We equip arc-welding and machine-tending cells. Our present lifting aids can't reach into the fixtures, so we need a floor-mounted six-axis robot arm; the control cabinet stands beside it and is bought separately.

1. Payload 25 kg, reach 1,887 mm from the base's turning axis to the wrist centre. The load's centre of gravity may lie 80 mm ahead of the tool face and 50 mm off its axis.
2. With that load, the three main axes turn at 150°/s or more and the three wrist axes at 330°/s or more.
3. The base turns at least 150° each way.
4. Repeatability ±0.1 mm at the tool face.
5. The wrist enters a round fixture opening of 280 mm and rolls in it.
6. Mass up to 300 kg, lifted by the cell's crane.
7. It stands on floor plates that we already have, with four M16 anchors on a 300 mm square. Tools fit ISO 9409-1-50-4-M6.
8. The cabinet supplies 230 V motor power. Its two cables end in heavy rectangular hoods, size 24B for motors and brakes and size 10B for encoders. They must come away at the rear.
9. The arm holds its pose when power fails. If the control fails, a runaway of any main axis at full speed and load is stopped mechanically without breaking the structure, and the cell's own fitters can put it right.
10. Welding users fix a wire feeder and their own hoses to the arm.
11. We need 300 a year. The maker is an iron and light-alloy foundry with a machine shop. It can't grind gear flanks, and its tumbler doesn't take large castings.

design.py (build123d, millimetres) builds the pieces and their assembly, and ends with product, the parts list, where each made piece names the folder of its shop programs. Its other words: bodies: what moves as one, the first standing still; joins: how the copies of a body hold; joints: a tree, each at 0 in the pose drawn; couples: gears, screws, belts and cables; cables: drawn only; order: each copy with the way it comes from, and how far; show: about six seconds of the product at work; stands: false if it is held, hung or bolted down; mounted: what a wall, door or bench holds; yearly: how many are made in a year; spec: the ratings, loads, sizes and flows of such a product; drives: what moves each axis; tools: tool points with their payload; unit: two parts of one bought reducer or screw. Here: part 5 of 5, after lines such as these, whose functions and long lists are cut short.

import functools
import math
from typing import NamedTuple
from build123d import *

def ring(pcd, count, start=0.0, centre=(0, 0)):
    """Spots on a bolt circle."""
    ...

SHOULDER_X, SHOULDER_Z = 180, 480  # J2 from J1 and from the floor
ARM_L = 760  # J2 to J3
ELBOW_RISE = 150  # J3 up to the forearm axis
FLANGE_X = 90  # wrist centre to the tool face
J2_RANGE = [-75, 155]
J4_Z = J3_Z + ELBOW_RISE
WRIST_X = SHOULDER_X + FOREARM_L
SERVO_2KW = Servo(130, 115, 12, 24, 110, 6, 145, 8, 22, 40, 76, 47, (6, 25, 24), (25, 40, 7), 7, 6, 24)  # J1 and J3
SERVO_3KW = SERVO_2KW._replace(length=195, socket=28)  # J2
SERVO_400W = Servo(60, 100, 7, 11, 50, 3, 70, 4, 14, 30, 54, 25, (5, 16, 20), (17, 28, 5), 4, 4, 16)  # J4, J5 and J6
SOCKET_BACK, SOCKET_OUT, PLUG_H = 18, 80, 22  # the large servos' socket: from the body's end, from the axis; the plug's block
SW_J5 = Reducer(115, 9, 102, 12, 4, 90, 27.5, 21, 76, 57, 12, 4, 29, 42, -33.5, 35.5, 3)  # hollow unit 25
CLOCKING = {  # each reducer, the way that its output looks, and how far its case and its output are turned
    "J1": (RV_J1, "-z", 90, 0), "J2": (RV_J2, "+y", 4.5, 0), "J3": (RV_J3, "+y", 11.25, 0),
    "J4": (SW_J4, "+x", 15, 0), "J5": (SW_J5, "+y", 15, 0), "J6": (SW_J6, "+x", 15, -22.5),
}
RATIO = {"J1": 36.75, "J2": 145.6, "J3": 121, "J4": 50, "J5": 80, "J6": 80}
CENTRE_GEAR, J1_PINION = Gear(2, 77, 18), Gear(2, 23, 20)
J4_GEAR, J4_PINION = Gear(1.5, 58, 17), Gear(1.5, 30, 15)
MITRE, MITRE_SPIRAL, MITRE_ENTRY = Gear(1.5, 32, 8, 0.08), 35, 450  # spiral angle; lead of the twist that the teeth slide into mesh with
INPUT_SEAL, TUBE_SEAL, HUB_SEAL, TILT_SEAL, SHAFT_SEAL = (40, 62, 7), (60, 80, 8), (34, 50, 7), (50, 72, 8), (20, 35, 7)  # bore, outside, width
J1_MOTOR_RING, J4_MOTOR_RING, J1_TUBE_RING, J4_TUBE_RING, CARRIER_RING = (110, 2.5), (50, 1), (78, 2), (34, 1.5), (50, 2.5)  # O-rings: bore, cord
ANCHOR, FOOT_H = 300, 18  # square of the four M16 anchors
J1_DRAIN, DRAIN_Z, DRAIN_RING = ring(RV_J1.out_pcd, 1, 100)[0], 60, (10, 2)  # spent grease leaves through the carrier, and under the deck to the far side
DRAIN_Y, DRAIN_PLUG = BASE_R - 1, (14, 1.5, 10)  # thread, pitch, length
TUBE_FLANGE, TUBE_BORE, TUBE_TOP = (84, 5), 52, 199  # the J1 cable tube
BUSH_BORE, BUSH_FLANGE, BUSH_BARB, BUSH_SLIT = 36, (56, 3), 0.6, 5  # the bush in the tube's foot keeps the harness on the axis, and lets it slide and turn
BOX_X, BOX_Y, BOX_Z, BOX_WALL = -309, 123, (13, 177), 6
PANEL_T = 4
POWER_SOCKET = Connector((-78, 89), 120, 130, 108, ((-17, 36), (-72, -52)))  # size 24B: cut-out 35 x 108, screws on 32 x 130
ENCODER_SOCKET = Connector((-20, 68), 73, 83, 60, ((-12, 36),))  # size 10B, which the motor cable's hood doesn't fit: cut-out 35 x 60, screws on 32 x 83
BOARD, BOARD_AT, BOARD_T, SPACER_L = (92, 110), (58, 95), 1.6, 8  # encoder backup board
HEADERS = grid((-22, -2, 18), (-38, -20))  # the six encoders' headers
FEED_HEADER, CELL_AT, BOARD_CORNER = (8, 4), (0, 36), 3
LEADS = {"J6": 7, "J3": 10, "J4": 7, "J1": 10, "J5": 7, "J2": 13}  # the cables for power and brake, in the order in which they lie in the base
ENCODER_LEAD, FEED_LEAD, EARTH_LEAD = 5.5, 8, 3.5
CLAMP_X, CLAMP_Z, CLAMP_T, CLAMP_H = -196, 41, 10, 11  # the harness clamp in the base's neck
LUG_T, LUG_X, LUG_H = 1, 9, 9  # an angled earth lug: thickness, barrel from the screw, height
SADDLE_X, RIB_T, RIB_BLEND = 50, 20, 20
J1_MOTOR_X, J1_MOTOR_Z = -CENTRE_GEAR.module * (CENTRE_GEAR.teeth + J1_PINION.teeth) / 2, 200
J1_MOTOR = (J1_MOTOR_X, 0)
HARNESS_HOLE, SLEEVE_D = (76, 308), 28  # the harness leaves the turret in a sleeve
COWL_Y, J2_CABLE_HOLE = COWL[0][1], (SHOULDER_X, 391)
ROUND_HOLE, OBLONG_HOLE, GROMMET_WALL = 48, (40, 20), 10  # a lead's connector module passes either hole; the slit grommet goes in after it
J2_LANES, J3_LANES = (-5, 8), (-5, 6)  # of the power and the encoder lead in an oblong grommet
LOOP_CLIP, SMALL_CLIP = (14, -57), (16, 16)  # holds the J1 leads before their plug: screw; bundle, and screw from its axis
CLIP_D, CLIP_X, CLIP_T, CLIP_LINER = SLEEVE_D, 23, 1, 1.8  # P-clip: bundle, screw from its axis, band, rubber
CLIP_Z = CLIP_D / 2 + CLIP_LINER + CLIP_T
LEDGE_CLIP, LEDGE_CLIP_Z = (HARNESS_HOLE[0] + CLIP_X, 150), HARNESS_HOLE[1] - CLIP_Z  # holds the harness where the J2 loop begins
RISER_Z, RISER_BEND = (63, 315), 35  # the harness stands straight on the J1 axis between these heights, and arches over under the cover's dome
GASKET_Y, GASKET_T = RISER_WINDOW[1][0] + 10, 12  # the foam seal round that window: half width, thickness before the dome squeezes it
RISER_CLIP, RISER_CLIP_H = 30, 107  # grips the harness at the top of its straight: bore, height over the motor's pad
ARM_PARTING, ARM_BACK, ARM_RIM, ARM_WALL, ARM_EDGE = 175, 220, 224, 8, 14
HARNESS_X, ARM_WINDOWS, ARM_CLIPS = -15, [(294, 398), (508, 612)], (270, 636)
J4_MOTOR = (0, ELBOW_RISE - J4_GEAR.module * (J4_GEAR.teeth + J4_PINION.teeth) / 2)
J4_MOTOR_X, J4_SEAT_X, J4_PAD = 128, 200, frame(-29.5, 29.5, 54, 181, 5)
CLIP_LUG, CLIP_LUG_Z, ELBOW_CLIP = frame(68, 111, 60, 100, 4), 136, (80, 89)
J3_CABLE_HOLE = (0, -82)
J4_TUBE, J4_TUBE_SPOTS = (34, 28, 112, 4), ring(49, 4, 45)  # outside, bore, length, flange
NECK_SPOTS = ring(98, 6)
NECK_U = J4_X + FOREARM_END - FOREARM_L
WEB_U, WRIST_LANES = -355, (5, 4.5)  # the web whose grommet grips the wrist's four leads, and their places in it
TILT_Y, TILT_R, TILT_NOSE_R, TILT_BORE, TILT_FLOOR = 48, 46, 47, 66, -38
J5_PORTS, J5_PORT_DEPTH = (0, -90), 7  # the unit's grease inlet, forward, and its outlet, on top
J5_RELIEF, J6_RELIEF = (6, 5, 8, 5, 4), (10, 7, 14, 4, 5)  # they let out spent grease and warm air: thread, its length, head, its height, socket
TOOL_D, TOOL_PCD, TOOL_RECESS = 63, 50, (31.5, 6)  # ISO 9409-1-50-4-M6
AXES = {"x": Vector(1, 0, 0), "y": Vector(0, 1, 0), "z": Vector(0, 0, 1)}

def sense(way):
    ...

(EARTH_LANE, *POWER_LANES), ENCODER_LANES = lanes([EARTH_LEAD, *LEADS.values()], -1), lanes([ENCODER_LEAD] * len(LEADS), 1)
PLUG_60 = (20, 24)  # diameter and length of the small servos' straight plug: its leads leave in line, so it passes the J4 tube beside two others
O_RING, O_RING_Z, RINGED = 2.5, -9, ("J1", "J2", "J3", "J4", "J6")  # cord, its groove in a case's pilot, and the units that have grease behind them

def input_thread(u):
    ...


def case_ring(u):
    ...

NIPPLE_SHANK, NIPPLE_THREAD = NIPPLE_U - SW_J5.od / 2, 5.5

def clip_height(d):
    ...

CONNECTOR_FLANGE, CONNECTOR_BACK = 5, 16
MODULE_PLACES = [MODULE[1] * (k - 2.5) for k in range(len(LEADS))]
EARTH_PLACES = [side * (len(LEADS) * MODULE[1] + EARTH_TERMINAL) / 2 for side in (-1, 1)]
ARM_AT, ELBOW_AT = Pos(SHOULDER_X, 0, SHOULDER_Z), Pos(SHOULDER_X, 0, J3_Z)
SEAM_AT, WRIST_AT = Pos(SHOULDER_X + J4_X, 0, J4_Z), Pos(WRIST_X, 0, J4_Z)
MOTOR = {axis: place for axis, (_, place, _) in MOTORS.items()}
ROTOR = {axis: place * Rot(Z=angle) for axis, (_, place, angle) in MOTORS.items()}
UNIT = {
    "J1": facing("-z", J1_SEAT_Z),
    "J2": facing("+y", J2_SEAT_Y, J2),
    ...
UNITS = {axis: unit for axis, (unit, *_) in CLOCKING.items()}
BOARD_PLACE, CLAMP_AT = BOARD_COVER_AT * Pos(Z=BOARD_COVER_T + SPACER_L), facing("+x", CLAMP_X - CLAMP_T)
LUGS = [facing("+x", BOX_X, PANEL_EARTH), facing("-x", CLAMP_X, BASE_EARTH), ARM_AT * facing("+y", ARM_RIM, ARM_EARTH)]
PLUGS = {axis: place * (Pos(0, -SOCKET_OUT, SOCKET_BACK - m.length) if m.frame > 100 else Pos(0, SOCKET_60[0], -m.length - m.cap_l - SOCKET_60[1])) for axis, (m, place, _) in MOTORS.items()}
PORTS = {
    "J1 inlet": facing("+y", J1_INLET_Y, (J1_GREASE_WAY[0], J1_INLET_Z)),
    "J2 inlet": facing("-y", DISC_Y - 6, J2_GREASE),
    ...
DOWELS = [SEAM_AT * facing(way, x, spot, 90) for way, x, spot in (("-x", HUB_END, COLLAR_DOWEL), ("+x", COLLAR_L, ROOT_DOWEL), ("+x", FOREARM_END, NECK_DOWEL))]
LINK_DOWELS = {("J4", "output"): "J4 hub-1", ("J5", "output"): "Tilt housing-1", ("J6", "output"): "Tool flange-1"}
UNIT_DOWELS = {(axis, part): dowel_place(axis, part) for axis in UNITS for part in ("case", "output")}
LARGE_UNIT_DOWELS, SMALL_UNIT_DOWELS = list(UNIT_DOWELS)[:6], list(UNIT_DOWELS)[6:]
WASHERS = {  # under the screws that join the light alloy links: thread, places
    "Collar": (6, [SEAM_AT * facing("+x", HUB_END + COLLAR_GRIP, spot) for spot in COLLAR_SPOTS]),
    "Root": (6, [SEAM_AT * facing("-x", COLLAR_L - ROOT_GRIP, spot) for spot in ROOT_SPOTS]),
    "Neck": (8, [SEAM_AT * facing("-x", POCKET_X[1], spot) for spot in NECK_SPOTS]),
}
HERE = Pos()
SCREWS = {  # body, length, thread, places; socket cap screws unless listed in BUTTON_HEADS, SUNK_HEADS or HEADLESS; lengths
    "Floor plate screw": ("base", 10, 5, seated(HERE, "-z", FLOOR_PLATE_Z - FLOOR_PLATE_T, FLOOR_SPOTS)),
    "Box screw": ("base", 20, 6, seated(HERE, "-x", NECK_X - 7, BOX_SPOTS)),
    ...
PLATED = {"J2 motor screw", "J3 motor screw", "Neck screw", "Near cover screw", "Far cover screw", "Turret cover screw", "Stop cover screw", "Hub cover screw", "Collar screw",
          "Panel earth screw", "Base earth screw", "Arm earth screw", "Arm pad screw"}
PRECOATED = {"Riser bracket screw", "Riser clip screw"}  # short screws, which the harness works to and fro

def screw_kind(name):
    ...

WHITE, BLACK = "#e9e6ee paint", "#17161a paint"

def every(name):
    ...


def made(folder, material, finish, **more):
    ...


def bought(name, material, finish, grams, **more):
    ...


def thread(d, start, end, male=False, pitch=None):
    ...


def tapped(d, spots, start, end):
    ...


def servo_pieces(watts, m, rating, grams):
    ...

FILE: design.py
def reducer_pieces(axis, name, grams):
    u = UNITS[axis]
    fixed, moving = ("case", "carrier") if u.od > 150 else ("housing", "output")
    ports = [thread(6, *[(*ring(d, 1, angle - CLOCKING[axis][2])[0], u.flange / 2) for d in (u.od, u.od - 2 * J5_PORT_DEPTH)]) for angle in J5_PORTS if u is SW_J5]
    return {
        f"{axis} reducer {fixed}": bought(name, "alloy steel", "grey steel", grams[0], threads=ports),
        f"{axis} reducer {moving}": bought(name, "alloy steel", "bright steel", grams[1], threads=tapped(u.out_screw, ring(u.out_pcd, u.out_count), u.out_z, u.out_z - 2 * u.out_screw)),
        f"{axis} reducer input": bought(name, "alloy steel", "bright steel", grams[2], threads=tapped(u.in_screw, ring(u.in_pcd, 6), u.in_z, u.in_z + input_thread(u)) if u.in_screw else []),
    }


def bearing_pieces(name, sold_as, grams):
    return {f"{name} {part} ring": bought(sold_as, "bearing steel", "ground steel", grams / 2) for part in ("inner", "outer")}


def seal_piece(size, grams, rubber="nbr"):
    return bought("rotary shaft seal {} x {} x {}, type A, {}".format(*size, rubber), "rubber", "black rubber", grams)


def relief_piece(size, grams):
    d, length, *_ = size
    return bought(f"pressure relief plug M{d}x1, opens at 0.2 bar, hexagon socket, thread coated with sealant", "brass", "brass", grams, threads=[thread(d, (0, 0, -length), (0, 0, 0), True, 1)])


def grommet_piece(hole, cables, grams):
    return bought(f"slit cable grommet for a hole of {hole}, wall {GROMMET_WALL}, pierced to grip {cables}, EPDM", "rubber", "light grey rubber", grams)


def servo(watts, k):
    return [f"Servo {watts} W {part}-{k}" for part in ("stator", "rotor", "brake", "encoder", "oil seal")]


def reducer(axis):
    return [f"{axis} reducer {part}-1" for part in (("case", "carrier", "input") if UNITS[axis].od > 150 else ("housing", "output", "input"))]


def bearing(name, k=1):
    return [f"{name} inner ring-{k}", f"{name} outer ring-{k}"]


def clip(k):
    return [f"Clip band-{k}", f"Clip liner-{k}"]


def grease(*ports):
    return [f"Grease plug-{list(PORTS).index(port) + 1}" for port in ports]


def unit_dowel(axis, part):
    key = (axis, part)
    return f"Dowel-{len(DOWELS) + LARGE_UNIT_DOWELS.index(key) + 1}" if key in LARGE_UNIT_DOWELS else f"Small dowel-{SMALL_UNIT_DOWELS.index(key) + 1}"


def every_washer(name):
    return [f"{name} washer-{k + 1}" for k in range(len(WASHERS[name][1]))]


SERVO_OF = {"J1": servo(1800, 1), "J2": servo(3000, 1), "J3": servo(1800, 2), "J4": servo(400, 1), "J5": servo(400, 2), "J6": servo(400, 3)}
PLUG_OF = {"J1": "J1 motor plug-1", "J2": "J2 motor plug-1", "J3": "Motor plug-1", "J4": "Small motor plug-1", "J5": "Small motor plug-2", "J6": "Small motor plug-3"}
KEY_OF = {"J1": "Large key-1", "J2": "Large key-2", "J3": "Large key-3", "J4": "Small key-1", "J5": "Small key-2", "J6": "Small key-3"}
LOOP_CLIP_PARTS, RISER_CLIP_PARTS = ["Loop clip band-1", "Loop clip liner-1"], ["Riser clip band-1", "Riser clip liner-1"]
IRON, ALLOY, GEAR_STEEL = "ductile iron", "aluminium A356", "case-hardening steel 16MnCr5"  # the light alloy links are heat-treated to T6
CLIP_NAME = "P-clip {} mm with a long leg, band 15 wide, rubber-lined steel, M6"
RISER_CLIP_NAME = f"two-hole saddle clip {RISER_CLIP} mm, band 15 x 2, steel with a slit NBR liner, M5"
LARGE_PLUG = "angled keyed servo plug M{}, power {} A, brake and encoder"

PIECES = {
    "Base": made("base", IRON, BLACK),
    "Floor plate": made("floor_plate", "steel DC01", BLACK),
    "Connector box": made("connector_box", ALLOY, BLACK),
    "Connector panel": made("connector_panel", "steel DC01", BLACK),
    "Board cover": made("board_cover", "steel DC01", BLACK),
    "Clamp bar": made("clamp_bar", "aluminium 6061-T6", "aluminium"),
    "Clamp jaw": made("clamp_jaw", "acetal (POM)", "black plastic"),
    "Backup board": made("backup_board", "FR4", "green"),
    "J1 cable tube": made("j1_cable_tube", "steel C45", "ground steel"),
    "Centre gear": made("centre_gear", GEAR_STEEL, "ground steel"),
    "J1 pinion": made("j1_pinion", GEAR_STEEL, "ground steel"),
    "Turret": made("turret", IRON, WHITE),
    "Turret cover": made("turret_cover", ALLOY, WHITE),
    "Stop cover": made("stop_cover", "steel DC01", WHITE),
    "Lower arm": made("lower_arm", IRON, WHITE),
    "J2 hub cover": made("j2_hub_cover", "steel DC01", WHITE),
    "J3 hub cover": made("j3_hub_cover", "steel DC01", WHITE),
    "Elbow housing": made("elbow_housing", ALLOY, WHITE),
    "J4 pinion": made("j4_pinion", GEAR_STEEL, "ground steel"),
    "J4 gear": made("j4_gear", GEAR_STEEL, "ground steel"),
    "J4 cable tube": made("j4_cable_tube", "steel C45", "ground steel"),
    "Cable hood": made("cable_hood", "ABS V0", "#e9e6ee plastic"),
    "J4 hub": made("j4_hub", "aluminium 7075-T6", "aluminium"),
    "J4 collar": made("j4_collar", ALLOY, WHITE),
    "Forearm": made("forearm", ALLOY, WHITE),
    "Wrist fork": made("wrist_fork", ALLOY, WHITE),
    "Wrist cover": made("wrist_cover", ALLOY, WHITE),
    "Motor plate": made("motor_plate", "mild steel S235", "zinc steel"),
    "J5 pulley": made("j5_pulley", "aluminium 7075-T6", "aluminium"),
    "Tilt housing": made("tilt_housing", ALLOY, WHITE),
    "Trunnion": made("trunnion", "alloy steel 42CrMo4", "bright steel"),
    "Support cap": made("support_cap", "aluminium 6061-T6", "aluminium"),
    "Cross shaft": made("cross_shaft", "alloy steel 42CrMo4", "bright steel"),
    "Tool flange": made("tool_flange", "alloy steel 42CrMo4", "nickel steel"),
    "Stop pin": made("stop_pin", "structural steel S355", "bright steel"),
    "Belt cam": made("belt_cam", "mild steel S235", "zinc steel"),
    "J4 bearing housing": made("j4_bearing_housing", "aluminium 7075-T6", "aluminium"),
    "J3 stop pin": made("j3_stop_pin", "structural steel S355", "bright steel"),
    "Riser bracket": made("riser_bracket", "mild steel S235", "zinc steel"),
    **servo_pieces(1800, SERVO_2KW, "6 N m, 18 N m peak, 9 A", (4700, 2300, 1100, 400, 8)),
    **servo_pieces(3000, SERVO_3KW, "11.5 N m, 34 N m peak, 14 A", (8300, 4200, 1100, 400, 8)),
    **servo_pieces(400, SERVO_400W, "1.27 N m, 4.4 N m peak, 2.8 A", (900, 480, 250, 100, 3)),
    **reducer_pieces("J1", "hollow cycloidal reducer 120C, 36.75 to 1, 1176 N m, tilting moment 3920 N m", (9000, 9300, 1200)),
    **reducer_pieces("J2", "cycloidal reducer 125N, 145.6 to 1, 1225 N m", (5400, 8100, 400)),
    **reducer_pieces("J3", "cycloidal reducer 60N, 121 to 1, 600 N m", (3600, 4700, 600)),
    **reducer_pieces("J4", "hollow-shaft strain wave reducer without output bearing, size 32, ratio 50, 76 N m", (3060, 900, 400)),

    **reducer_pieces("J5", "hollow-shaft strain wave reducer with output bearing, size 25, ratio 80, 63 N m, with two M6 grease ports in its flange", (1428, 420, 200)),
    **reducer_pieces("J6", "hollow-shaft strain wave reducer with output bearing, size 20, ratio 80, 34 N m", (938, 276, 120)),
    **{f"{name} O-ring": {"bought": "ORING {}x{}".format(*size)} for name, size in [
        *((axis, case_ring(UNITS[axis])) for axis in RINGED), ("Carrier", CARRIER_RING), ("Drain", DRAIN_RING),
        ("J1 motor", J1_MOTOR_RING), ("J4 motor", J4_MOTOR_RING), ("J1 tube", J1_TUBE_RING), ("J4 tube", J4_TUBE_RING)]},
    **bearing_pieces("Gear bearing", "thin section ball bearing 6816, 80 x 100 x 10", 150),
    "Wave washer": bought("wave spring washer for bearing 6816, 99 x 90 x 0.5, 4 high when free, 60 N", "spring steel", "bright steel", 5, flexible=True),
    **bearing_pieces("Tilt bearing", "thin section ball bearing 6810-2RS, 50 x 65 x 7", 52),
    **bearing_pieces("J4 bearing", "sealed angular contact ball bearing 71917, 85 x 120 x 18, 25 degrees, 41 kN, 45 kN static", 530),
    "J4 bearing spacer": bought("spacer ring 85 x 96 x 4, steel, ground to the length that preloads the pair by 1 kN", "steel", "ground steel", 48),
    **{f"Shaft bearing {part} ring": {"bought": "BEARING 6002"} for part in ("inner", "outer")},  # of the sealed kind, 2RS
    "Tube seal": seal_piece(TUBE_SEAL, 33), "Input seal": seal_piece(INPUT_SEAL, 25), "Hub seal": seal_piece(HUB_SEAL, 15), "Tilt seal": seal_piece(TILT_SEAL, 32),
    "Cross shaft seal": seal_piece(SHAFT_SEAL, 9, "fkm"), "J5 relief plug": relief_piece(J5_RELIEF, 2.5), "J6 relief plug": relief_piece(J6_RELIEF, 9),
    "Motor plug": bought(LARGE_PLUG.format(SERVO_2KW.socket, 30), "aluminium", "#d9d2d4 paint", 70, threads=[thread(SERVO_2KW.socket, (0, 0, 0), (0, -9.5, 0), pitch=1)]),
    "J1 motor plug": bought("short " + LARGE_PLUG.format(SERVO_2KW.socket, 30), "aluminium", BLACK, 60, threads=[thread(SERVO_2KW.socket, (0, 0, 0), (0, -9.5, 0), pitch=1)]),
    "J2 motor plug": bought(LARGE_PLUG.format(SERVO_3KW.socket, 50), "aluminium", BLACK, 60, threads=[thread(SERVO_3KW.socket, (0, 0, 0), (0, -9.5, 0), pitch=1)]),
    "Small motor plug": bought("slim straight keyed servo plug M16, power 10 A, brake and encoder", "PA6-GF30", "black plastic", 15, threads=[thread(SERVO_400W.socket, (0, 0, 0), (0, -8.5, 0), pitch=1)]),
    "Power connector": bought("heavy rectangular connector 24B, bulkhead housing with a hinged frame of six coded clip-in modules, pins, 400 V, power contacts 50 A", "aluminium", BLACK, 390),
    "Encoder connector": bought("heavy rectangular connector 10B, screened bulkhead housing with a signal insert of 42 gilded sockets, 50 V", "aluminium", BLACK, 190),
    "Board spacer": bought("hexagon spacer M3 x 8, tapped through, brass", "brass", "brass", 1.3, threads=tapped(3, [(0, 0)], SPACER_L, 0)),
    "Earth lug": bought("angled ring terminal M4 for 2.5 mm2, tinned copper", "copper", "tin", 2),
    "Lock washer": bought("toothed lock washer M4, 4.3 x 8 x 0.5, DIN 6798 A, zinc-plated spring steel", "spring steel", "zinc steel", 0.14),
    "Turret grommet": grommet_piece("48", "a sleeve of 28", 25), "Saddle grommet": grommet_piece("40 x 20", "cables of 13 and 5.5", 13),
    "Elbow grommet": grommet_piece("40 x 20", "cables of 10 and 5.5", 14), "Wrist grommet": grommet_piece("48", "two cables of 7 and two of 5.5", 35),
    "Lifting eye": bought("eye bolt DIN580 M12, 340 kg, steel C15E, painted", "forged steel C15E", WHITE, 170, threads=[thread(12, (0, 0, -20.5), (0, 0, 0), True)]),
    "Clip band": bought(CLIP_NAME.format(CLIP_D), "zinc steel", "zinc steel", 16), "Clip liner": bought(CLIP_NAME.format(CLIP_D), "rubber", "black rubber", 4),
    "Loop clip band": bought(CLIP_NAME.format(SMALL_CLIP[0]), "zinc steel", "zinc steel", 11), "Loop clip liner": bought(CLIP_NAME.format(SMALL_CLIP[0]), "rubber", "black rubber", 2),
    "Riser clip band": bought(RISER_CLIP_NAME, "zinc steel", "zinc steel", 29), "Riser clip liner": bought(RISER_CLIP_NAME, "rubber", "black rubber", 4),
    "Tube bush": bought(f"slit snap bush for a hole of {ROUND_HOLE}, wall {TUBE_FLANGE[1]}, bore {BUSH_BORE}, nylon", "PA6", "black plastic", 11),
    "Cover gasket": bought(f"self-adhesive closed-cell EPDM foam strip, 10 wide, {GASKET_T} thick when free, 140 long", "foam", "white foam", 2),
    "Drain plug": bought("taper screw plug DIN906 M14x1.5, steel, hexagon socket 7", "steel", "blackened steel", 9.4, threads=[thread(DRAIN_PLUG[0], (0, 0, -DRAIN_PLUG[2]), (0, 0, 0), True, DRAIN_PLUG[1])]),
    "Grease plug": bought("screw plug DIN908 M10x1, steel, hexagon socket 5, thread coated with sealant", "steel", "zinc steel", 7, threads=[thread(10, (0, 0, -8), (0, 0, 0), True, 1)]),
    "Purge nipple": bought("straight conical-head lubricating nipple with a shank of 24, M6 x 1 taper, head to DIN 71412, zinc-plated", "zinc steel", "zinc steel", 7,
                           threads=[thread(6, (0, 0, -NIPPLE_SHANK - NIPPLE_THREAD), (0, 0, -NIPPLE_SHANK), True)]),
    "Large key": bought("round-ended shaft key 6 x 6 x 25, DIN 6885", "steel C45", "bright steel", 6.7),
    "Small key": bought("round-ended shaft key 5 x 5 x 16, DIN 6885", "steel C45", "bright steel", 2.9),
    "Mitre key": bought("round-ended shaft key 4 x 4 x 10, DIN 6885", "steel C45", "bright steel", 1.1),
    "Dowel": bought("hardened diamond locating pin, shank 6 m6 x 10, head 5.95 x 10, steel", "hardened steel, 60 HRC", "ground steel", 3.5),
    "Small dowel": bought("hardened diamond locating pin, shank 4 m6 x 5, head 3.95 x 5, steel", "hardened steel, 60 HRC", "ground steel", 0.8),
    "Pulley": bought("timing pulley HTD 5M, 30 teeth, 9 mm belt, two flanges, bore 14, keyway", "aluminium 6061", "aluminium", 70),
    "Plain pulley": bought("timing pulley HTD 5M, 30 teeth, 9 mm belt, no flanges, bore 14, keyway", "aluminium 6061", "aluminium", 58),
    "Large end washer": bought("shaft end washer 28 x 4, countersunk for M6, steel", "steel", "blackened steel", 17),
    "Small end washer": bought("shaft end washer 20 x 2.5, countersunk for M4, steel", "steel", "blackened steel", 5.5),
    **{f"{name} washer": {"bought": f"ISO7089 M{d}", "finish": "zinc steel"} for name, (d, _) in WASHERS.items()},
    "J5 belt": bought("timing belt round-tooth 5 mm, 9 wide, endless, 425 long, 85 teeth", "rubber", "black rubber", 13),
    "J6 belt": bought("timing belt round-tooth 5 mm, 9 wide, endless, 550 long, 110 teeth", "rubber", "black rubber", 17),
    "Shaft spacer": bought("spacer sleeve 15 x 19 x 5.5, steel", "steel", "bright steel", 4.5),
    "Bearing spacer": bought("spacer sleeve 15 x 19 x 14, steel, ground to length", "steel", "ground steel", 11.5),
    "Mitre shim": bought("shim ring 12 x 18 x 0.5, steel, DIN 988", "steel", "bright steel", 0.6),
    "Mitre washer": bought("shaft end washer 4.3 x 16 x 1.5, steel", "steel", "zinc steel", 2.2),
    # The mitre gears are a lapped catalogue pair, which their maker bores and drills to order; they run in a bath of semi-fluid grease
    "Shaft mitre gear": bought("spiral mitre gear module 1.5, 32 teeth, left hand, hardened and lapped, bore 12 with keyway", "hardened steel", "ground steel", 105),
    "J6 mitre gear": bought("spiral mitre ring gear module 1.5, 32 teeth, right hand, hardened and lapped, six screw holes", "hardened steel", "ground steel", 80),
    **{name: {"bought": f"{screw_kind(name)[0]} M{d}x{length}" + (" with thread lock" if name in PRECOATED else ""), **({"finish": "zinc steel"} if name in PLATED else {})}
       for name, (_, length, d, _) in SCREWS.items()},
}


def housed(axis):
    """What stands still of a motor, with its plug."""
    stator, _, *rest = SERVO_OF[axis]
    return [stator, *rest, PLUG_OF[axis]]


def spinning(axis):
    return [SERVO_OF[axis][1], KEY_OF[axis]]


BODIES = {
    "base": ["Base-1", "J1 reducer carrier-1", unit_dowel("J1", "output")],
    "turret": ["Turret-1", "Turret cover-1", "Lifting eye-1", "Lifting eye-2", "Stop cover-1", "Turret grommet-1", "Saddle grommet-1", *clip(1), *LOOP_CLIP_PARTS, "J1 reducer case-1", "J1 O-ring-1",
               "Gear bearing outer ring-1", "Wave washer-1", "Tube seal-1", *housed("J1"), *housed("J2"), "J2 reducer case-1", "J2 O-ring-1", "J1 motor O-ring-1", "Input seal-1", *grease("J1 inlet", "J2 inlet"),
               unit_dowel("J1", "case"), unit_dowel("J2", "case"), "Stop pin-2", "Riser bracket-1", *RISER_CLIP_PARTS, "Cover gasket-1"],
    "J1 input": ["J1 reducer input-1", "Centre gear-1", "Gear bearing inner ring-1"],
    "J1 rotor": [*spinning("J1"), "J1 pinion-1", "Large end washer-1"],
    "J2 rotor": [*spinning("J2"), "J2 reducer input-1"],
    "lower arm": ["Lower arm-1", "J2 reducer carrier-1", "J3 reducer carrier-1", "J2 hub cover-1", "J3 hub cover-1", *clip(2), *clip(3), *grease("J2 outlet", "J3 outlet"),
                  "Carrier O-ring-1", "Carrier O-ring-2", "Earth lug-3", "Lock washer-3", unit_dowel("J2", "output"), unit_dowel("J3", "output")],
    "elbow": ["Elbow housing-1", *housed("J3"), *housed("J4"), "J3 reducer case-1", "J3 O-ring-1", "Input seal-2", "J4 reducer housing-1", "J4 cable tube-1", "Cable hood-1", *clip(4),
              *grease("J3 inlet", "J4 inlet", "J4 outlet"), "J4 O-ring-1", "J4 motor O-ring-1", "J4 tube O-ring-1", "Elbow grommet-1",
              "J4 bearing housing-1", "J4 bearing outer ring-1", "J4 bearing outer ring-2", unit_dowel("J3", "case"), unit_dowel("J4", "case"), "J3 stop pin-1"],
    "J3 rotor": [*spinning("J3"), "J3 reducer input-1"],
    "J4 input": ["J4 reducer input-1", "J4 gear-1"],
    "J4 rotor": [*spinning("J4"), "J4 pinion-1", "Small end washer-1"],
    "forearm": ["Forearm-1", "J4 collar-1", "J4 hub-1", "Hub seal-1", "J4 reducer output-1", "J4 bearing inner ring-1", "J4 bearing inner ring-2", "J4 bearing spacer-1",
                "J5 relief plug-1", "Dowel-1", "Dowel-2", "Dowel-3", "Wrist fork-1", "Wrist cover-1", "Wrist cover-2", "Purge nipple-1",
                "Motor plate-1", "Motor plate-2", "Belt cam-1", "Belt cam-2", *housed("J5"), *housed("J6"), "J5 belt-1", "J6 belt-1", "J5 reducer housing-1", "Support cap-1", "Tilt seal-1",
                "Tilt bearing outer ring-1", "Wrist grommet-1", unit_dowel("J4", "output"), unit_dowel("J5", "case"), *(washer for name in WASHERS for washer in every_washer(name))],
    "J5 input": ["J5 reducer input-1", "J5 pulley-1"],
    "J5 rotor": [*spinning("J5"), "Pulley-1", "Small end washer-2"],
    "J6 rotor": [*spinning("J6"), "Pulley-2", "Small end washer-3"],
    "tilt housing": ["Tilt housing-1", "J5 reducer output-1", "Trunnion-1", "Tilt bearing inner ring-1", "Shaft bearing outer ring-1", "Shaft bearing outer ring-2", "J6 reducer housing-1", "J6 O-ring-1",
                     "Cross shaft seal-1", "J6 relief plug-1", *grease("J6 outlet"), unit_dowel("J5", "output"), unit_dowel("J6", "case")],
    "cross shaft": ["Cross shaft-1", "Shaft bearing inner ring-1", "Shaft bearing inner ring-2", "Bearing spacer-1", "Shaft spacer-1", "Mitre key-1", "Mitre shim-1", "Shaft mitre gear-1", "Mitre washer-1",
                    "Small key-4", "Plain pulley-1", "Small end washer-4"],
    "J6 input": ["J6 reducer input-1", "J6 mitre gear-1"],
    "flange": ["Tool flange-1", "J6 reducer output-1", unit_dowel("J6", "output")],
}
for screw_name, (screw_body, *_) in SCREWS.items():
    BODIES[screw_body] += every(screw_name)


def hinge(name, on, moves, place, axis, limits=None):
    return {"name": name, "type": "hinge", "on": on, "moves": moves, "at": list(place.position), "axis": list(AXES[axis]), **({"range": limits} if limits else {})}


def way_of(place, local):
    """A direction of a placed piece, in the product's frame."""
    return [round(v, 4) for v in (place * Pos(*local)).position - place.position]


def put(names, way=None, travel=None):
    names = [names] if isinstance(names, str) else list(names)
    if way is None:
        return {"put": names}
    return {"put": names, "from": list(AXES[way[1]] * sense(way)) if isinstance(way, str) else way, "travel": travel}


def drive_in(name, travel=None):
    """The step that drives one set of screws."""
    _, length, _, places = SCREWS[name]
    return put(every(name), way_of(places[0], (0, 0, 1)), travel or length + 15)


def group(name, *steps):
    return {"group": name, "steps": list(steps)}


def keyed_motor(axis):
    """A motor on the bench gets its key, and its plug unless that has to come through the J4 tube."""
    plug = [] if axis in ("J5", "J6") else [put(PLUG_OF[axis], way_of(MOTOR[axis], (0, -1, 0)), 20)]
    return [put(SERVO_OF[axis]), *plug, put(KEY_OF[axis], way_of(ROTOR[axis], (1, 0, 0)), 15)]


def wrist_plug(axis):
    """With the wrist on the forearm, the plug is screwed on through the motor bay's window."""
    return {"put": [PLUG_OF[axis]], "path": [way_of(MOTOR[axis], (0, -9, 0)), way_of(MOTOR[axis], (0, 0, -80))]}


def fit_hub(name, washer, screw):
    """A pinion or pulley slides over its key up to the shoulder, and the end washer clamps it there."""
    way = way_of(SCREWS[screw][3][0], (0, 0, 1))
    return [put(name, way, 45), put(washer, way, 15), drive_in(screw)]


def pinned_reducer(axis):
    """A reducer on the bench gets its dowels; the press holds each by its flats, turned to the radius."""
    return [put(reducer(axis)), *(put(unit_dowel(axis, part), way_of(UNIT_DOWELS[axis, part], (0, 0, 1)), travel)
                                  for part, travel in (("case", 50), ("output", 20)) if (axis, part) not in LINK_DOWELS)]


def pinned_link(name, axis, way):
    """A link on the bench gets the dowel that clocks it on a strain wave unit's output."""
    return group(name, put(LINK_DOWELS[axis, "output"]), put(unit_dowel(axis, "output"), way, 20))


def sealed_reducer(axis):
    return [*pinned_reducer(axis), {"put": [f"{axis} O-ring-1"], "in_place": "opened"}]  # stretched over the pilot into its groove


def wrist_motor(axis, k):
    return group(f"{axis} motor", *keyed_motor(axis), put(f"Motor plate-{k}", way_of(MOTOR[axis], (0, 0, 1)), 40), drive_in(f"{axis} motor screw", 130),
                 *fit_hub(f"Pulley-{k}", f"Small end washer-{k + 1}", f"{axis} shaft screw"))


def belt_drive(axis, k, side):
    """With the plate slid in, the belt is hooked over the motor's pulley and slid sideways onto the other, which has no flange.
    The cam then tensions it, and the screws are tightened."""
    return [put(f"@{axis} motor", side, 185), {"put": [f"{axis} belt-1"], "in_place": "wound"}, put(f"Belt cam-{k}", side, 40), drive_in(f"{axis} cam screw", 45), drive_in(f"{axis} plate screw", 45)]


def neck_screw(k):
    """A screw with its washer is laid into one of the neck's pockets and driven forward."""
    washer, screw = f"Neck washer-{k + 1}", f"Neck screw-{k + 1}"
    return [{"put": [name], "path": [[-back, 0, 0], [0, *NECK_SPOTS[k]]]} for name, back in ((washer, 5), (screw, 30))]


def earth_lead(k, screw, way, travel):
    return [put(f"Earth lug-{k}", way, travel), put(f"Lock washer-{k}", way, travel), drive_in(screw, travel)]


# The base stands on an open trestle until its floor plate is on. Each motor's leads are a finished, tested set, with the motor's plug at one end and a connector module
# and a header plug at the other. Those of J1 to J4 are fed from the motor toward the base; the slim plugs of J5 and J6 go forward through the J4 tube. The sleeve, the slit grommets,
# the bush, the clips and the clamp are closed round them, and the modules are clipped into their frame while the panel stands off the box.
# Flat faces that have grease or weather behind them get sealant. None of this is a step of its own
ORDER = [
    put("Base-1"), put("J1 cable tube-1", "+z", 90), put(["J1 tube O-ring-1", "Drain O-ring-1"], "+z", 130), put("Stop pin-1", "+z", 90), put("Drain plug-1", "+y", 25),
    group("J1 reducer", *sealed_reducer("J1"), put("Centre gear-1", "+z", 20), drive_in("Centre gear screw", 45), put(bearing("Gear bearing"), "+z", 20)),
    group("J1 motor", *keyed_motor("J1"), *fit_hub("J1 pinion-1", "Large end washer-1", "J1 pinion screw")),
    group("turret", put("Turret-1"), put("Tube seal-1", "-z", 90), put("J1 motor O-ring-1", "+z", 150),
          {**put("@J1 motor", "+z", 240), "turn": {"at": [*J1_MOTOR, J1_MOTOR_Z], "axis": [0, 0, 1], "angle": 90}}, drive_in("J1 motor screw", 210),  # it passes the hatch with its plug forward
          put("Wave washer-1", "-z", 80), put("@J1 reducer", "-z", 90), drive_in("J1 case screw", 70),
          put("Stop pin-2", "+y", 120), drive_in("J2 stop screw")),
    put("@turret", "+z", 140), drive_in("J1 carrier screw", 110),
    put(grease("J1 inlet"), "+y", 40), {"put": ["Turret grommet-1"], "path": [[0, 18, 0], [0, 0, 15], [0, 60, 0]]}, put("Saddle grommet-1", "-y", 70),
    {"put": LOOP_CLIP_PARTS, "path": [[0, 0, 20], [0, 30, 0], [0, 0, 180]]}, drive_in("Loop clip screw", 200),
    put(clip(1), "+y", 60), drive_in("Ledge clip screw", 40), put("Stop cover-1", "+z", 20), drive_in("Stop cover screw"),
    group("riser clip", put("Riser bracket-1"), put(RISER_CLIP_PARTS, "-x", 20), drive_in("Riser clip screw")), put("@riser clip", "+z", 200), drive_in("Riser bracket screw", 200),
    put("Input seal-1", "-y", 180), group("J2 reducer", *sealed_reducer("J2")), put("@J2 reducer", "+y", 190), drive_in("J2 case screw", 70),
    group("J2 motor", *keyed_motor("J2")), put("@J2 motor", "-y", 230), drive_in("J2 motor screw", 240), drive_in("J2 input screw", 90), put(grease("J2 inlet"), "-y", 30),
    group("lower arm", put("Lower arm-1"), put(["Carrier O-ring-1", "Carrier O-ring-2"], "-y", 30), drive_in("Arm pad screw", 40)),
    put("@lower arm", "+y", 110), drive_in("J2 carrier screw", 120), put(grease("J2 outlet"), "+y", 90),
    group("J4 motor", *keyed_motor("J4"), *fit_hub("J4 pinion-1", "Small end washer-1", "J4 pinion screw")),
    group("J4 reducer", *sealed_reducer("J4"), put("J4 gear-1", "-x", 20), drive_in("J4 gear screw")),
    pinned_link("pinned hub", "J4", "-x"),
    group("hub with bearing", put("@pinned hub"), put("J4 bearing spacer-1", "-x", 60), put(bearing("J4 bearing", 2), "-x", 55)),
    group("J4 hub", put("J4 bearing housing-1"), put(bearing("J4 bearing", 1), "-x", 40), put("@hub with bearing", "+x", 65), put("Hub seal-1", "+x", 60)),
    group("J3 reducer", *sealed_reducer("J3")), group("J3 motor", *keyed_motor("J3")),
    group("elbow", put("Elbow housing-1"), put("J3 stop pin-1", "+y", 60), drive_in("J3 stop screw"),
          put("Elbow grommet-1", "-y", 45), put("@J4 reducer", "+x", 100), put("@J4 hub", "+x", 40), drive_in("J4 case screw", 110), drive_in("J4 hub screw", 80),
          put(["J4 motor O-ring-1", "J4 tube O-ring-1"], "-x", 250), put("@J4 motor", "-x", 290), drive_in("J4 motor screw", 260),
          put("J4 cable tube-1", "-x", 360), drive_in("J4 tube screw", 250), put("Cable hood-1", "-x", 240), drive_in("Hood screw", 250),
          put(grease("J3 inlet"), "-x", 20), put(grease("J4 inlet"), "+z", 20), put(grease("J4 outlet"), way_of(PORTS["J4 outlet"], (0, 0, 1)), 20),
          put("Input seal-2", "-y", 60), put("@J3 reducer", "+y", 160), drive_in("J3 case screw"), put("@J3 motor", "-y", 90), drive_in("J3 motor screw", 160), drive_in("J3 input screw", 160),
          put(clip(4), "+z", 130), drive_in("Elbow clip screw", 140)),
    put("@elbow", "-y", 60), drive_in("J3 carrier screw", 130), put(grease("J3 outlet"), "+y", 100),
    group("forearm", put("J4 collar-1"), put("Dowel-1", "-x", 80), put("Dowel-2", "+x", 20), put("Forearm-1", "+x", 20), put(every_washer("Root"), "-x", 80), drive_in("Root screw", 110), put("Dowel-3", "+x", 20)),
    put("@forearm", "+x", 80), put(every_washer("Collar"), "+x", 60), drive_in("Collar screw", 80),
    group("J5 reducer", *pinned_reducer("J5"), put("J5 pulley-1", "-y", 15), drive_in("J5 pulley screw")),
    group("trunnion", put("Trunnion-1"), put(bearing("Shaft bearing", 1), "-y", 30), put("Cross shaft-1", "-y", 75), put("Bearing spacer-1", "+y", 65), put(bearing("Shaft bearing", 2), "+y", 45),
          put("Cross shaft seal-1", "-y", 40), put("Mitre shim-1", "-y", 25), put("Mitre key-1", "+x", 50), put("Shaft mitre gear-1", "-y", 25), put("Mitre washer-1", "-y", 15), drive_in("Mitre end screw")),
    group("support cap", put("Support cap-1"), put(bearing("Tilt bearing"), "-y", 25), put("Tilt seal-1", "-y", 20)),
    group("J6 reducer", *sealed_reducer("J6"), put("J6 mitre gear-1", "-x", 15), drive_in("J6 gear screw")),
    wrist_motor("J5", 1), wrist_motor("J6", 2), pinned_link("tilt housing", "J5", "-y"), pinned_link("tool flange", "J6", "-x"),
    group("wrist", put("Wrist fork-1"), {"put": ["@tilt housing"], "path": [[0, 1.4, 0], [130, 0, 0]]},  # it keeps to the far cheek until its dowel has passed the near one
          put("@J5 reducer", "-y", 60), drive_in("J5 case screw", 60), drive_in("J5 output screw", 150),
          put("@J6 reducer", "+x", 70), drive_in("J6 case screw", 40), put("@tool flange", "+x", 15), drive_in("Tool flange screw"),
          {**put("@trunnion", "+y", 90), "lead": -MITRE_ENTRY, "at": list(WRIST_AT.position)}, drive_in("Trunnion screw", 70), put("@support cap", "+y", 60), drive_in("Support cap screw", 60),
          put("Shaft spacer-1", "+y", 35), put("Small key-4", "+x", 80), *fit_hub("Plain pulley-1", "Small end washer-4", "Cross shaft screw"),
          put(grease("J6 outlet"), "-z", 40), put("J6 relief plug-1", "+z", 40), *belt_drive("J5", 1, "-y"), *belt_drive("J6", 2, "+y"), put("Purge nipple-1", "+x", 40), put("J5 relief plug-1", "+z", 25),
          put("Wrist grommet-1", "-x", 40)),
    put("@wrist", "+x", 30), *(step for k in range(len(NECK_SPOTS)) for step in neck_screw(k)), wrist_plug("J5"), wrist_plug("J6"),
    put(clip(2), "+y", 20), put(clip(3), "+y", 20), drive_in("Arm clip screw", 50),
    *earth_lead(3, "Arm earth screw", "+y", 25), *earth_lead(2, "Base earth screw", "-x", 50),
    group("clamp", put("Clamp bar-1"), put("Clamp jaw-1", "-z", 15), drive_in("Clamp screw")), put("@clamp", "-x", 50), drive_in("Clamp bar screw", 60),
    put("Connector box-1", "-x", 30), drive_in("Box screw", 110),
    group("panel", put("Connector panel-1"), put(["Power connector-1", "Encoder connector-1"], "-x", 30), drive_in("Connector screw", 60), *earth_lead(1, "Panel earth screw", "+x", 20)),
    put("@panel", "-x", 50), drive_in("Panel screw", 30),
    group("board", put("Board cover-1"), put([f"Board spacer-{k}" for k in range(1, 5)], "+x", 20), drive_in("Spacer screw"), put("Backup board-1", "+x", 20), drive_in("Board screw")),
    put("@board", "-x", 50), drive_in("Board cover screw"),
    put("Tube bush-1", "-z", 90), put("Floor plate-1", "-z", 20), drive_in("Floor plate screw"),
    put("Cover gasket-1", "+z", 60), put("Turret cover-1", "+z", 90), drive_in("Turret cover screw", 80), put(["Lifting eye-1", "Lifting eye-2"], "+z", 40),
    put(["J2 hub cover-1", "J3 hub cover-1"], "+y", 10), drive_in("Hub cover screw", 12),
    put("Wrist cover-1", "-y", 40), drive_in("Near cover screw", 40), put("Wrist cover-2", "+y", 40), drive_in("Far cover screw", 40),
]

# ---------------------------------------------------------------- the harness

BEND, BUNDLE_BEND, BUNDLE_R = 3.3, 46, 8.7  # least radius in diameters; radius of the bundle's middle; of its outer layer
FAN_X, SLEEVE_Y, SLEEVE_LAY = -90, 90, 37.5  # where the leads draw together under the deck; where the sleeve begins, and how far its outer layer is turned there
PIN_X, HEADER_X = BOX_X - PANEL_T + CONNECTOR_BACK, BOARD_PLACE.position.X + BOARD_T + 7
SLACK_X, SLACK_Z = (-278, -241), 150  # the loops that let the board come out with its cover
# Each lead from the power connector lies in a service loop, so that the wired panel comes 100 off the box: its module or terminal, from the bottom;
# the x where it turns off the connector; two corners; the x where it turns to the clamp or its lug.
SERVICE_LOOPS = {
    "J1": (2, -251, (-275, -6, 115), (-265, 27, 43), -233),
    "J2": (3, -250, (-258, 46, 145), (-287, 5, 16), -247),
    "J3": (4, -254, (-239, -23, 130), (-247, 28, 105), -240),
    "J4": (5, -243, (-310, 29, 93), (-271, -5, 63), -214),
    "J5": (0, -284, (-225, -95, 84), (-268, -8, 116), -245),
    "J6": (1, -261, (-235, -59, 84), (-266, 44, 103), -244),
    "base earth": (1, -267, (-297, 4, 60), (-265, 5, 67), -248),
    "arm earth": (0, -265, (-287, -1, 76), (-227, 4, 86), -243),
}
# Each lead through J1 (0 for power, 1 for the encoder): its spot in the bundle on the axis; its y and height as it passes FAN_X;
# the x where it turns off in the saddle, and the place where it lines up with its next clip or grommet.
RISERS = {
    ("J1", 0): ((1.5, -10.5), (-56, 28), (95, 50)), ("J1", 1): ((5, -3.5), (44, 20), (80, 40)),
    ("J2", 0): ((-9, 0), (-62, 17), (140, 0)), ("J2", 1): ((10, 3), (44, 14), (60, -25)),
    ("J3", 0): ((2, 3.5), (28, 28), (120, 65)), ("J3", 1): ((9, -9), (34, 20), (65, 15)),
    ("J4", 0): ((2.5, 12), (22, 36), (80, 75)), ("J4", 1): ((-4, 12), (58, 41), (70, 80)),
    ("J5", 0): ((-7, -10), (-62, 38), (140, 20)), ("J5", 1): ((8, 9), (52, 30), (100, 25)),
    ("J6", 0): ((11.5, -3), (34, 14), (75, 25)), ("J6", 1): ((-9, 9.5), (48, 41), (90, 75)),
    "arm earth": ((12, 7), (42, 26), (80, -5)),
}
GAP_Y, ARM_Y, LOOP_Y = 39, 178, 300  # beside the J4 motor; inside the lower arm; the slack loop of J3
J2_LOOP_Y, J2_LOOP_BEND = 350, 110  # 610 lie free between the J2 loop's clips; at the ends of the range they still bend to 88, over 8.5 diameters of the thickest lead


def on(body, place, *corners):
    return [(body, (place * Pos(*corner)).position) for corner in corners]


def route(corners, radius):
    """Stations (body, point, direction) along straight runs, with a bend of that radius at each corner."""
    ways = [(b[1] - a[1]).normalized() for a, b in zip(corners, corners[1:])]
    stations = [(*corners[0], ways[0])]
    for (body, here), before, after in zip(corners[1:], ways, ways[1:]):
        leg = radius * math.tan(math.radians(before.get_angle(after)) / 2)
        stations += [(body, here - before * leg, before), (body, here + after * leg, after)] if leg > 0.01 else [(body, here, before)]
    return [*stations, (*corners[-1], ways[-1])]


def onward(stations, corners, radius):
    """A route that goes on from its last station."""
    return stations + route([stations[-1][:2], *corners], radius)[1:]


def alongside(stations, offset):
    """One cable of a bundle, which keeps its place in it through every bend."""
    beside, last = [], stations[0][2]
    for body, here, way in stations:
        offset, last = offset - (last + way) * (offset.dot(way) / (1 + last.dot(way))), way
        beside.append((body, here + offset, way))
    return beside


def cable(d, stations, finish="black rubber"):
    return {"d": d, "finish": finish, "through": [[body, [round(v, 2) for v in here], [round(v, 4) for v in way]] for body, here, way in stations]}


CLIP_Y = ARM_RIM + CLIP_Z
TO_LEDGE = route(on("turret", HERE, *[(HARNESS_HOLE[0], y, HARNESS_HOLE[1]) for y in (SLEEVE_Y, LEDGE_CLIP[1])]), BUNDLE_BEND)
TO_ARM = onward(TO_LEDGE, [*on("turret", HERE, (HARNESS_HOLE[0], J2_LOOP_Y, HARNESS_HOLE[1])),
                           *on("lower arm", ARM_AT, *[(HARNESS_X, y, z) for y, z in [(J2_LOOP_Y, 60), (CLIP_Y, ARM_CLIPS[0] - 45), (CLIP_Y, ARM_CLIPS[0])]])], J2_LOOP_BEND)
BUNDLE = onward(TO_ARM, [
    *on("lower arm", ARM_AT, *[(HARNESS_X, y, z) for y, z in [(CLIP_Y, ARM_CLIPS[0] + 34), (ARM_Y, 387), (ARM_Y, 519), (CLIP_Y, ARM_CLIPS[1] - 34), (CLIP_Y, ARM_CLIPS[1]), (CLIP_Y, ARM_CLIPS[1] + 34)]],
        (0, LOOP_Y, ARM_L)),
    *on("elbow", ELBOW_AT, (ELBOW_CLIP[0], LOOP_Y - 20, CLIP_LUG_Z + CLIP_Z), (*ELBOW_CLIP, CLIP_LUG_Z + CLIP_Z), (ELBOW_CLIP[0], ELBOW_CLIP[1] - 12, CLIP_LUG_Z + CLIP_Z)),
], BUNDLE_BEND)
OUTER_LAYER = [("J5", 0), ("J3", 1), ("J5", 1), ("J6", 0), ("J4", 1), ("J4", 0), ("J6", 1)]  # axis, and 0 for power or 1 for the encoder
IN_SLEEVE = {("J3", 0): (0, 0), **dict(zip(OUTER_LAYER, ring(2 * BUNDLE_R, len(OUTER_LAYER), SLEEVE_LAY))),
             "arm earth": ring(2 * BUNDLE_R + 4, 1, SLEEVE_LAY + 1.5 * 360 / len(OUTER_LAYER))[0]}
EARTH_COLOUR = "#9bb52a plastic"


def branch(axis, kind, start):
    """The corners of a cable from where it leaves the others to its motor's plug."""
    side, plug, (off, in_line) = 1 if kind else -1, PLUGS[axis].position, RISERS[axis, kind][2]
    if axis == "J1":  # down the bay's near side, where a clip holds the leads before their plug
        d = ENCODER_LEAD if kind else LEADS[axis]
        aside, y, z = side * (SMALL_CLIP[0] - d) / 2, LOOP_CLIP[1] - SMALL_CLIP[1], J1_MOTOR_Z + clip_height(SMALL_CLIP[0])
        return on("turret", HERE, (off, start.Y, start.Z), (in_line, y + aside, z), (-10, y + aside, z), *[(plug.X, plug.Y - PLUG_H / 2 + aside, h) for h in (z, plug.Z - 16)])
    if axis == "J2":  # the thick lead needs a loop to come at the cowl from below
        x, z, low = J2_CABLE_HOLE[0] + J2_LANES[kind], J2_CABLE_HOLE[1], start.Z if kind else 275
        loop = [] if kind else [(150, -110, 355), (x, -75, low)]
        return on("turret", HERE, (off, start.Y, start.Z), *loop, (x, in_line, low), (x, in_line, z), (x, plug.Y + 16, z))
    x, _, z = start - ELBOW_AT.position
    if axis == "J3":
        u, low, y = J3_LANES[kind], -SOCKET_OUT - PLUG_H / 2, plug.Y + 16
        return on("elbow", ELBOW_AT, (x, GAP_Y, z), (x, GAP_Y, 10), (u, 22, J3_CABLE_HOLE[1]), (u, -65, J3_CABLE_HOLE[1]), (u, -110, low), (u, y, low))
    tail = (PLUGS[axis] * Pos(Y=-PLUG_60[1])).position
    if axis == "J4":
        rear, low = tail.X - SHOULDER_X, J4_MOTOR[1] + 4 * side
        return on("elbow", ELBOW_AT, (x, GAP_Y, z), (x - 8 * kind, GAP_Y, low), (rear, GAP_Y, low), (rear, tail.Y, low))
    y, up, u = WRIST_LANES[0] * (1 if axis == "J5" else -1), WRIST_LANES[1] * side, tail.X - WRIST_X
    through = [*on("elbow", ELBOW_AT, (x, y, z), (J4_MOTOR_X - 8, y, ELBOW_RISE + up), (J4_MOTOR_X + J4_TUBE[2], y, ELBOW_RISE + up)), *on("forearm", WRIST_AT, (NECK_U, y, up), (-330, y, up))]
    if axis == "J6":
        return [*through, *on("forearm", WRIST_AT, (-250, tail.Y, up), (u, tail.Y, up))]
    return [*through, *on("forearm", WRIST_AT, (-245, 50 + up, 44), (u, tail.Y + up, 44), (u, tail.Y + up, tail.Z - J4_Z))]

def up_the_tube(name, d, corners, lane):
    """Stations from the connector box, through the clamp and under the deck, up the J1 axis through the riser clip, and over toward the saddle."""
    (x, y), (fan, low), _ = RISERS[name]
    (foot, top), arch = RISER_Z, RISER_BEND - x
    under = route(on("base", HERE, *corners, (CLAMP_X + 10, lane, CLAMP_Z), (FAN_X, fan, low), (x, y, low)), BEND * d)[:-1]
    upright = onward(under, [*on("base", HERE, (x, y, low)), *on("turret", HERE, (x, y, J1_MOTOR_Z + RISER_CLIP_H))], foot - low)
    return onward(upright, on("turret", HERE, (x, y, top + arch), (SADDLE_X, y, top + arch)), arch)[:-1]


def through_sleeve(name, d, stations, bundle):
    """On through the saddle to the sleeve, and along the bundle."""
    (u, v), (off, in_line), (_, y, z) = IN_SLEEVE[name], RISERS[name][2], stations[-1][1]
    (_, mouth, _), *rest = alongside(bundle, Vector(u, 0, -v))
    return onward(stations, on("turret", HERE, (off, y, z), (mouth.X, in_line, mouth.Z), mouth), BEND * d) + rest


def from_connector(name, y, z, end):
    _, first, *loop, last = SERVICE_LOOPS[name]
    return [(PIN_X, y, z), (first, y, z), *loop, (last, *end)]


def from_module(axis, lane):
    y, z = POWER_SOCKET.at
    return from_connector(axis, y, z + MODULE_PLACES[SERVICE_LOOPS[axis][0]], (lane, CLAMP_Z))


def from_earth_terminal(name, end):
    y, z = POWER_SOCKET.at
    return from_connector(name, y, z + EARTH_PLACES[SERVICE_LOOPS[name][0]], end)


def from_header(k, lane):
    y, z = BOARD_AT[0] + HEADERS[k][0] + (3 if k % 2 else -3), BOARD_AT[1] + HEADERS[k][1]
    return [(HEADER_X, y, z), (SLACK_X[0], y, z), (SLACK_X[0], y, SLACK_Z), (SLACK_X[1], y, SLACK_Z), (SLACK_X[1], lane, CLAMP_Z)]


def motor_cable(axis, kind):
    k, name = list(LEADS).index(axis), (axis, kind)
    d, lane = (ENCODER_LANES if kind else POWER_LANES)[k]
    stations = up_the_tube(name, d, from_header(k, lane) if kind else from_module(axis, lane), lane)
    if name in IN_SLEEVE:
        stations = through_sleeve(name, d, stations, BUNDLE)
    return cable(d, onward(stations, branch(axis, kind, stations[-1][1]), BEND * d))


def into_lug(body, k, straight):
    return on(body, LUGS[k], (-LUG_X, 0, LUG_H + straight), (-LUG_X, 0, LUG_H))


def panel_earth():
    y, z, straight = POWER_SOCKET.at[0] + 10, POWER_SOCKET.at[1] + EARTH_PLACES[1], 14
    return cable(EARTH_LEAD, route([*on("base", HERE, (PIN_X, y, z), (PIN_X + straight, y, z)), *into_lug("base", 0, straight)], BEND * EARTH_LEAD), EARTH_COLOUR)


def base_earth():
    end = (LUGS[1] * Pos(-LUG_X, 0, LUG_H)).position
    return cable(EARTH_LEAD, route(on("base", HERE, *from_earth_terminal("base earth", (end.Y, end.Z)), end), BEND * EARTH_LEAD), EARTH_COLOUR)


def arm_earth():
    """This lead goes with the harness through the J2 loop and the arm's first clip."""
    name, (d, lane) = "arm earth", EARTH_LANE
    stations = through_sleeve(name, d, up_the_tube(name, d, from_earth_terminal(name, (lane, CLAMP_Z)), lane), BUNDLE[:len(TO_ARM) + 1])
    body, here, way = stations[-1]
    return cable(d, onward(stations, [(body, here + way * 12), *into_lug(body, 2, 25)], BEND * d), EARTH_COLOUR)


def harness_sleeve():
    """A slit wrap keeps the leads of J3 to J6 together and off the cast edges, from the turret's grommet to the elbow's clip."""
    return cable(SLEEVE_D, BUNDLE, "black fabric")


def feed():
    """From the encoder connector to the board, with a loop that hangs between those of the encoder leads."""
    x, low, (y, z), (u, v) = sum(SLACK_X) / 2, CLAMP_Z - 3, (ENCODER_SOCKET.at[0], ENCODER_SOCKET.at[1] + 24), (BOARD_AT[0] + FEED_HEADER[0], BOARD_AT[1] + FEED_HEADER[1])
    return cable(FEED_LEAD, route(on("base", HERE, (PIN_X, y, z), (x, y, z), (x, y, low), (x, u, low), (x, u, v), (HEADER_X, u, v)), BEND * FEED_LEAD), "grey rubber")


# Supply: the cabinet (left out) takes 230 V, 6.2 kVA, and holds six servo drives, the 24 V and 5 V supplies and the safety relay.
#   Motor rail, 230 V three-phase from each drive, on Power connector-1: J1 and J3 9 A (27 A peak, 4 x 1.5 mm2), J2 14 A (42 A peak, 4 x 4 mm2),
#   J4, J5 and J6 2.8 A (10 A peak, 4 x 0.5 mm2). Each cable has its earth core and ends in the motor's keyed plug (30 A, 50 A for J2, 10 A).
#   Brake rail, 24 V 4 A, on Power connector-1: one pair in each motor cable (0.9 A for J1 to J3, 0.3 A for J4 to J6), switched by that drive's brake output.
#   Encoder rail, 5 V 1 A, on Encoder connector-1: the screened feed lead takes it and six RS-485 pairs to the backup board, and one screened cable runs from there to each encoder.
#   Screens: each encoder cable's screen ends on pin 7 of its header. The board joins them, apart from 0 V, to the feed lead's screen and so to the connector's housing,
#   and through its brass spacers and its cover to the earthed panel. The motor cables' screens end on the power connector's frame.
#   Backup rail, 3.6 V 0.3 mA: the board's AA lithium cell (2.6 Ah, a year without mains) keeps the turn counts, through a resistor and a diode, on a third pair of each encoder cable.
#   Stop: the pendant's and the cabinet's stop buttons open both channels of the safety relay, which takes the torque off all drives and drops the brake rail.
#   Earth: 2.5 mm2 leads join Power connector-1 to the earth screws of the panel, the base and the lower arm; turret, elbow and wrist are earthed by their motors' earth cores.
# The leads are PUR robot torsion cable with wrapped screens, rated for 450 degrees each way on half a metre. From the base's clamp to the riser clip they lie unbound and greased;
# the tube's bush and that clip keep them on the J1 axis, and beyond the clip J1 doesn't move them.
# Air and signals for a tool come in the user's own dress pack, on the clamp threads of arm and forearm and on the elbow's ear.
# Cables that cross in the box, under the deck, in the turret or in the elbow lie over one another; their paths touch there
CABLES = [
    *[motor_cable(axis, kind) for axis in LEADS for kind in (0, 1)],
    feed(), panel_earth(), base_earth(), arm_earth(), harness_sleeve(),
]

product = {
    "name": "Six-axis industrial robot arm, 25 kg, 1887 mm",
    "yearly": 300,
    "pieces": PIECES,
    "bodies": BODIES,
    "joins": [
        ["Turret grommet-1", "Turret-1", "snap"], ["Saddle grommet-1", "Turret-1", "snap"], ["Elbow grommet-1", "Elbow housing-1", "snap"], ["Wrist grommet-1", "Wrist fork-1", "snap"],
        ["Stop pin-1", "Base-1", "rests"], ["Tube bush-1", "J1 cable tube-1", "snap"], ["Cover gasket-1", "Turret-1", "glue"],
        # A shaft seal's rubber jacket is 0.15 to 0.3 larger than its seat, and its lip smaller than the shaft; both are drawn as fitted
        ["Tube seal-1", "Turret-1", "press"], ["Input seal-1", "Turret-1", "press"], ["Input seal-2", "Elbow housing-1", "press"],
        ["Hub seal-1", "J4 hub-1", "press"], ["Tilt seal-1", "Support cap-1", "press"], ["Cross shaft seal-1", "Trunnion-1", "press"],
        ["Gear bearing inner ring-1", "Centre gear-1", "press"],
        ["Tilt bearing outer ring-1", "Support cap-1", "press"], ["Tilt bearing inner ring-1", "Trunnion-1", "press"],
        *[[f"Shaft bearing {part} ring-{k}", seat, "press"] for k in (1, 2) for part, seat in (("outer", "Trunnion-1"), ("inner", "Cross shaft-1"))],
        *[[f"J4 bearing {part} ring-{k}", seat, "press"] for k in (1, 2) for part, seat in (("outer", "J4 bearing housing-1"), ("inner", "J4 hub-1"))],
        ["Dowel-1", "J4 collar-1", "press"], ["Dowel-2", "J4 collar-1", "press"], ["Dowel-3", "Forearm-1", "press"],
        *[[unit_dowel(axis, part), LINK_DOWELS.get((axis, part), reducer(axis)[part == "output"]), "press"] for axis, part in UNIT_DOWELS],
    ],
    "joints": [  # J1, J2 and J3 have hard stops a degree beyond their ranges; the wrist's ranges are the controller's alone
        hinge("J1", "base", "turret", UNIT["J1"], "z", [-170, 170]),
        hinge("J2", "turret", "lower arm", UNIT["J2"], "y", J2_RANGE),
        hinge("J3", "lower arm", "elbow", UNIT["J3"], "y", [-160, 86]),
        hinge("J4", "elbow", "forearm", UNIT["J4"], "x", [-200, 200]),
        hinge("J5", "forearm", "tilt housing", WRIST_AT, "y", [-130, 130]),
        hinge("J6", "tilt housing", "flange", UNIT["J6"], "x", [-360, 360]),
        hinge("J1 input", "turret", "J1 input", UNIT["J1"], "z"), hinge("J1 rotor", "turret", "J1 rotor", MOTOR["J1"], "z"),
        hinge("J2 rotor", "turret", "J2 rotor", MOTOR["J2"], "y"), hinge("J3 rotor", "elbow", "J3 rotor", MOTOR["J3"], "y"),
        hinge("J4 input", "elbow", "J4 input", UNIT["J4"], "x"), hinge("J4 rotor", "elbow", "J4 rotor", MOTOR["J4"], "x"),
        hinge("J5 input", "forearm", "J5 input", UNIT["J5"], "y"), hinge("J5 rotor", "forearm", "J5 rotor", MOTOR["J5"], "y"),
        hinge("J6 input", "tilt housing", "J6 input", UNIT["J6"], "x"), hinge("cross shaft", "tilt housing", "cross shaft", WRIST_AT * Pos(Y=TILT_Y), "y"),
        hinge("J6 rotor", "forearm", "J6 rotor", MOTOR["J6"], "y"),
    ],
    "couples": [
        *[{"follows": follower, "drive": axis, "ratio": sign * RATIO[axis], "between": [reducer(axis)[2], reducer(axis)[1]], "unit": True}
          for axis, follower, sign in (("J1", "J1 input", -1), ("J2", "J2 rotor", 1), ("J3", "J3 rotor", -1), ("J4", "J4 input", -1), ("J5", "J5 input", -1), ("J6", "J6 input", -1))],
        {"follows": "J1 rotor", "drive": "J1 input", "ratio": -CENTRE_GEAR.teeth / J1_PINION.teeth, "between": ["J1 pinion-1", "Centre gear-1"]},
        {"follows": "J4 rotor", "drive": "J4 input", "ratio": -J4_GEAR.teeth / J4_PINION.teeth, "between": ["J4 pinion-1", "J4 gear-1"]},
        {"follows": "J5 rotor", "drive": "J5 input", "between": ["Pulley-1", "J5 pulley-1"], "belt": "J5 belt-1"},
        {"follows": "cross shaft", "drive": "J6 input", "ratio": -1, "between": ["Shaft mitre gear-1", "J6 mitre gear-1"]},
        # The J6 belt passes J5, so the J6 rotor also turns once for each turn of J5
        {"follows": "J6 rotor", "drive": "cross shaft", "between": ["Pulley-2", "Plain pulley-1"], "belt": "J6 belt-1"},
    ],
    # Each rating is the lesser of the reducer's and of motor torque x ratio x efficiency (cycloidal 0.8, strain wave 0.7); speeds at 4000 and 6000 rpm.
    "drives": [
        {"joint": axis, "by": SERVO_OF[axis][:2], "rated": rated, "peak": peak, "speed": speed, "brake": True, **({"with": "J5"} if axis == "J6" else {})}
        for axis, rated, peak, speed in (("J1", 590, 1770, 195), ("J2", 1225, 3060, 165), ("J3", 580, 1500, 198), ("J4", 76, 216, 372), ("J5", 63, 137, 375), ("J6", 34, 74, 450))
    ],
    "tools": [{"on": "Tool flange-1", "at": [WRIST_X + FLANGE_X, 0, J4_Z], "payload_kg": 25}],
    "cables": CABLES,
    "order": ORDER,
    "show": [
        {"move": {"J1": -55, "J2": 40, "J3": 10, "J5": 40}, "seconds": 1.3},
        {"move": {"J2": 58, "J3": 5, "J5": 27, "J6": 90}, "seconds": 0.7},
        {"move": {"J1": 10, "J2": -15, "J3": -15, "J4": 120, "J5": -70, "J6": -120}, "seconds": 1.4},
        {"move": {"J1": 120, "J2": 45, "J3": 5, "J4": 0, "J5": 40, "J6": 250}, "seconds": 1.4},
        {"move": {"J1": 0, "J2": 0, "J3": 0, "J4": 0, "J5": 0, "J6": 0}, "seconds": 1.4},
    ],
    "stands": False,
    "mounted": ["Base-1"],
    "spec": {"grams": 255000, "volts": 230, "mates": [["Tool flange-1", f"PCD {TOOL_PCD}"], ["Base-1", f"holes {ANCHOR}"]]},
}
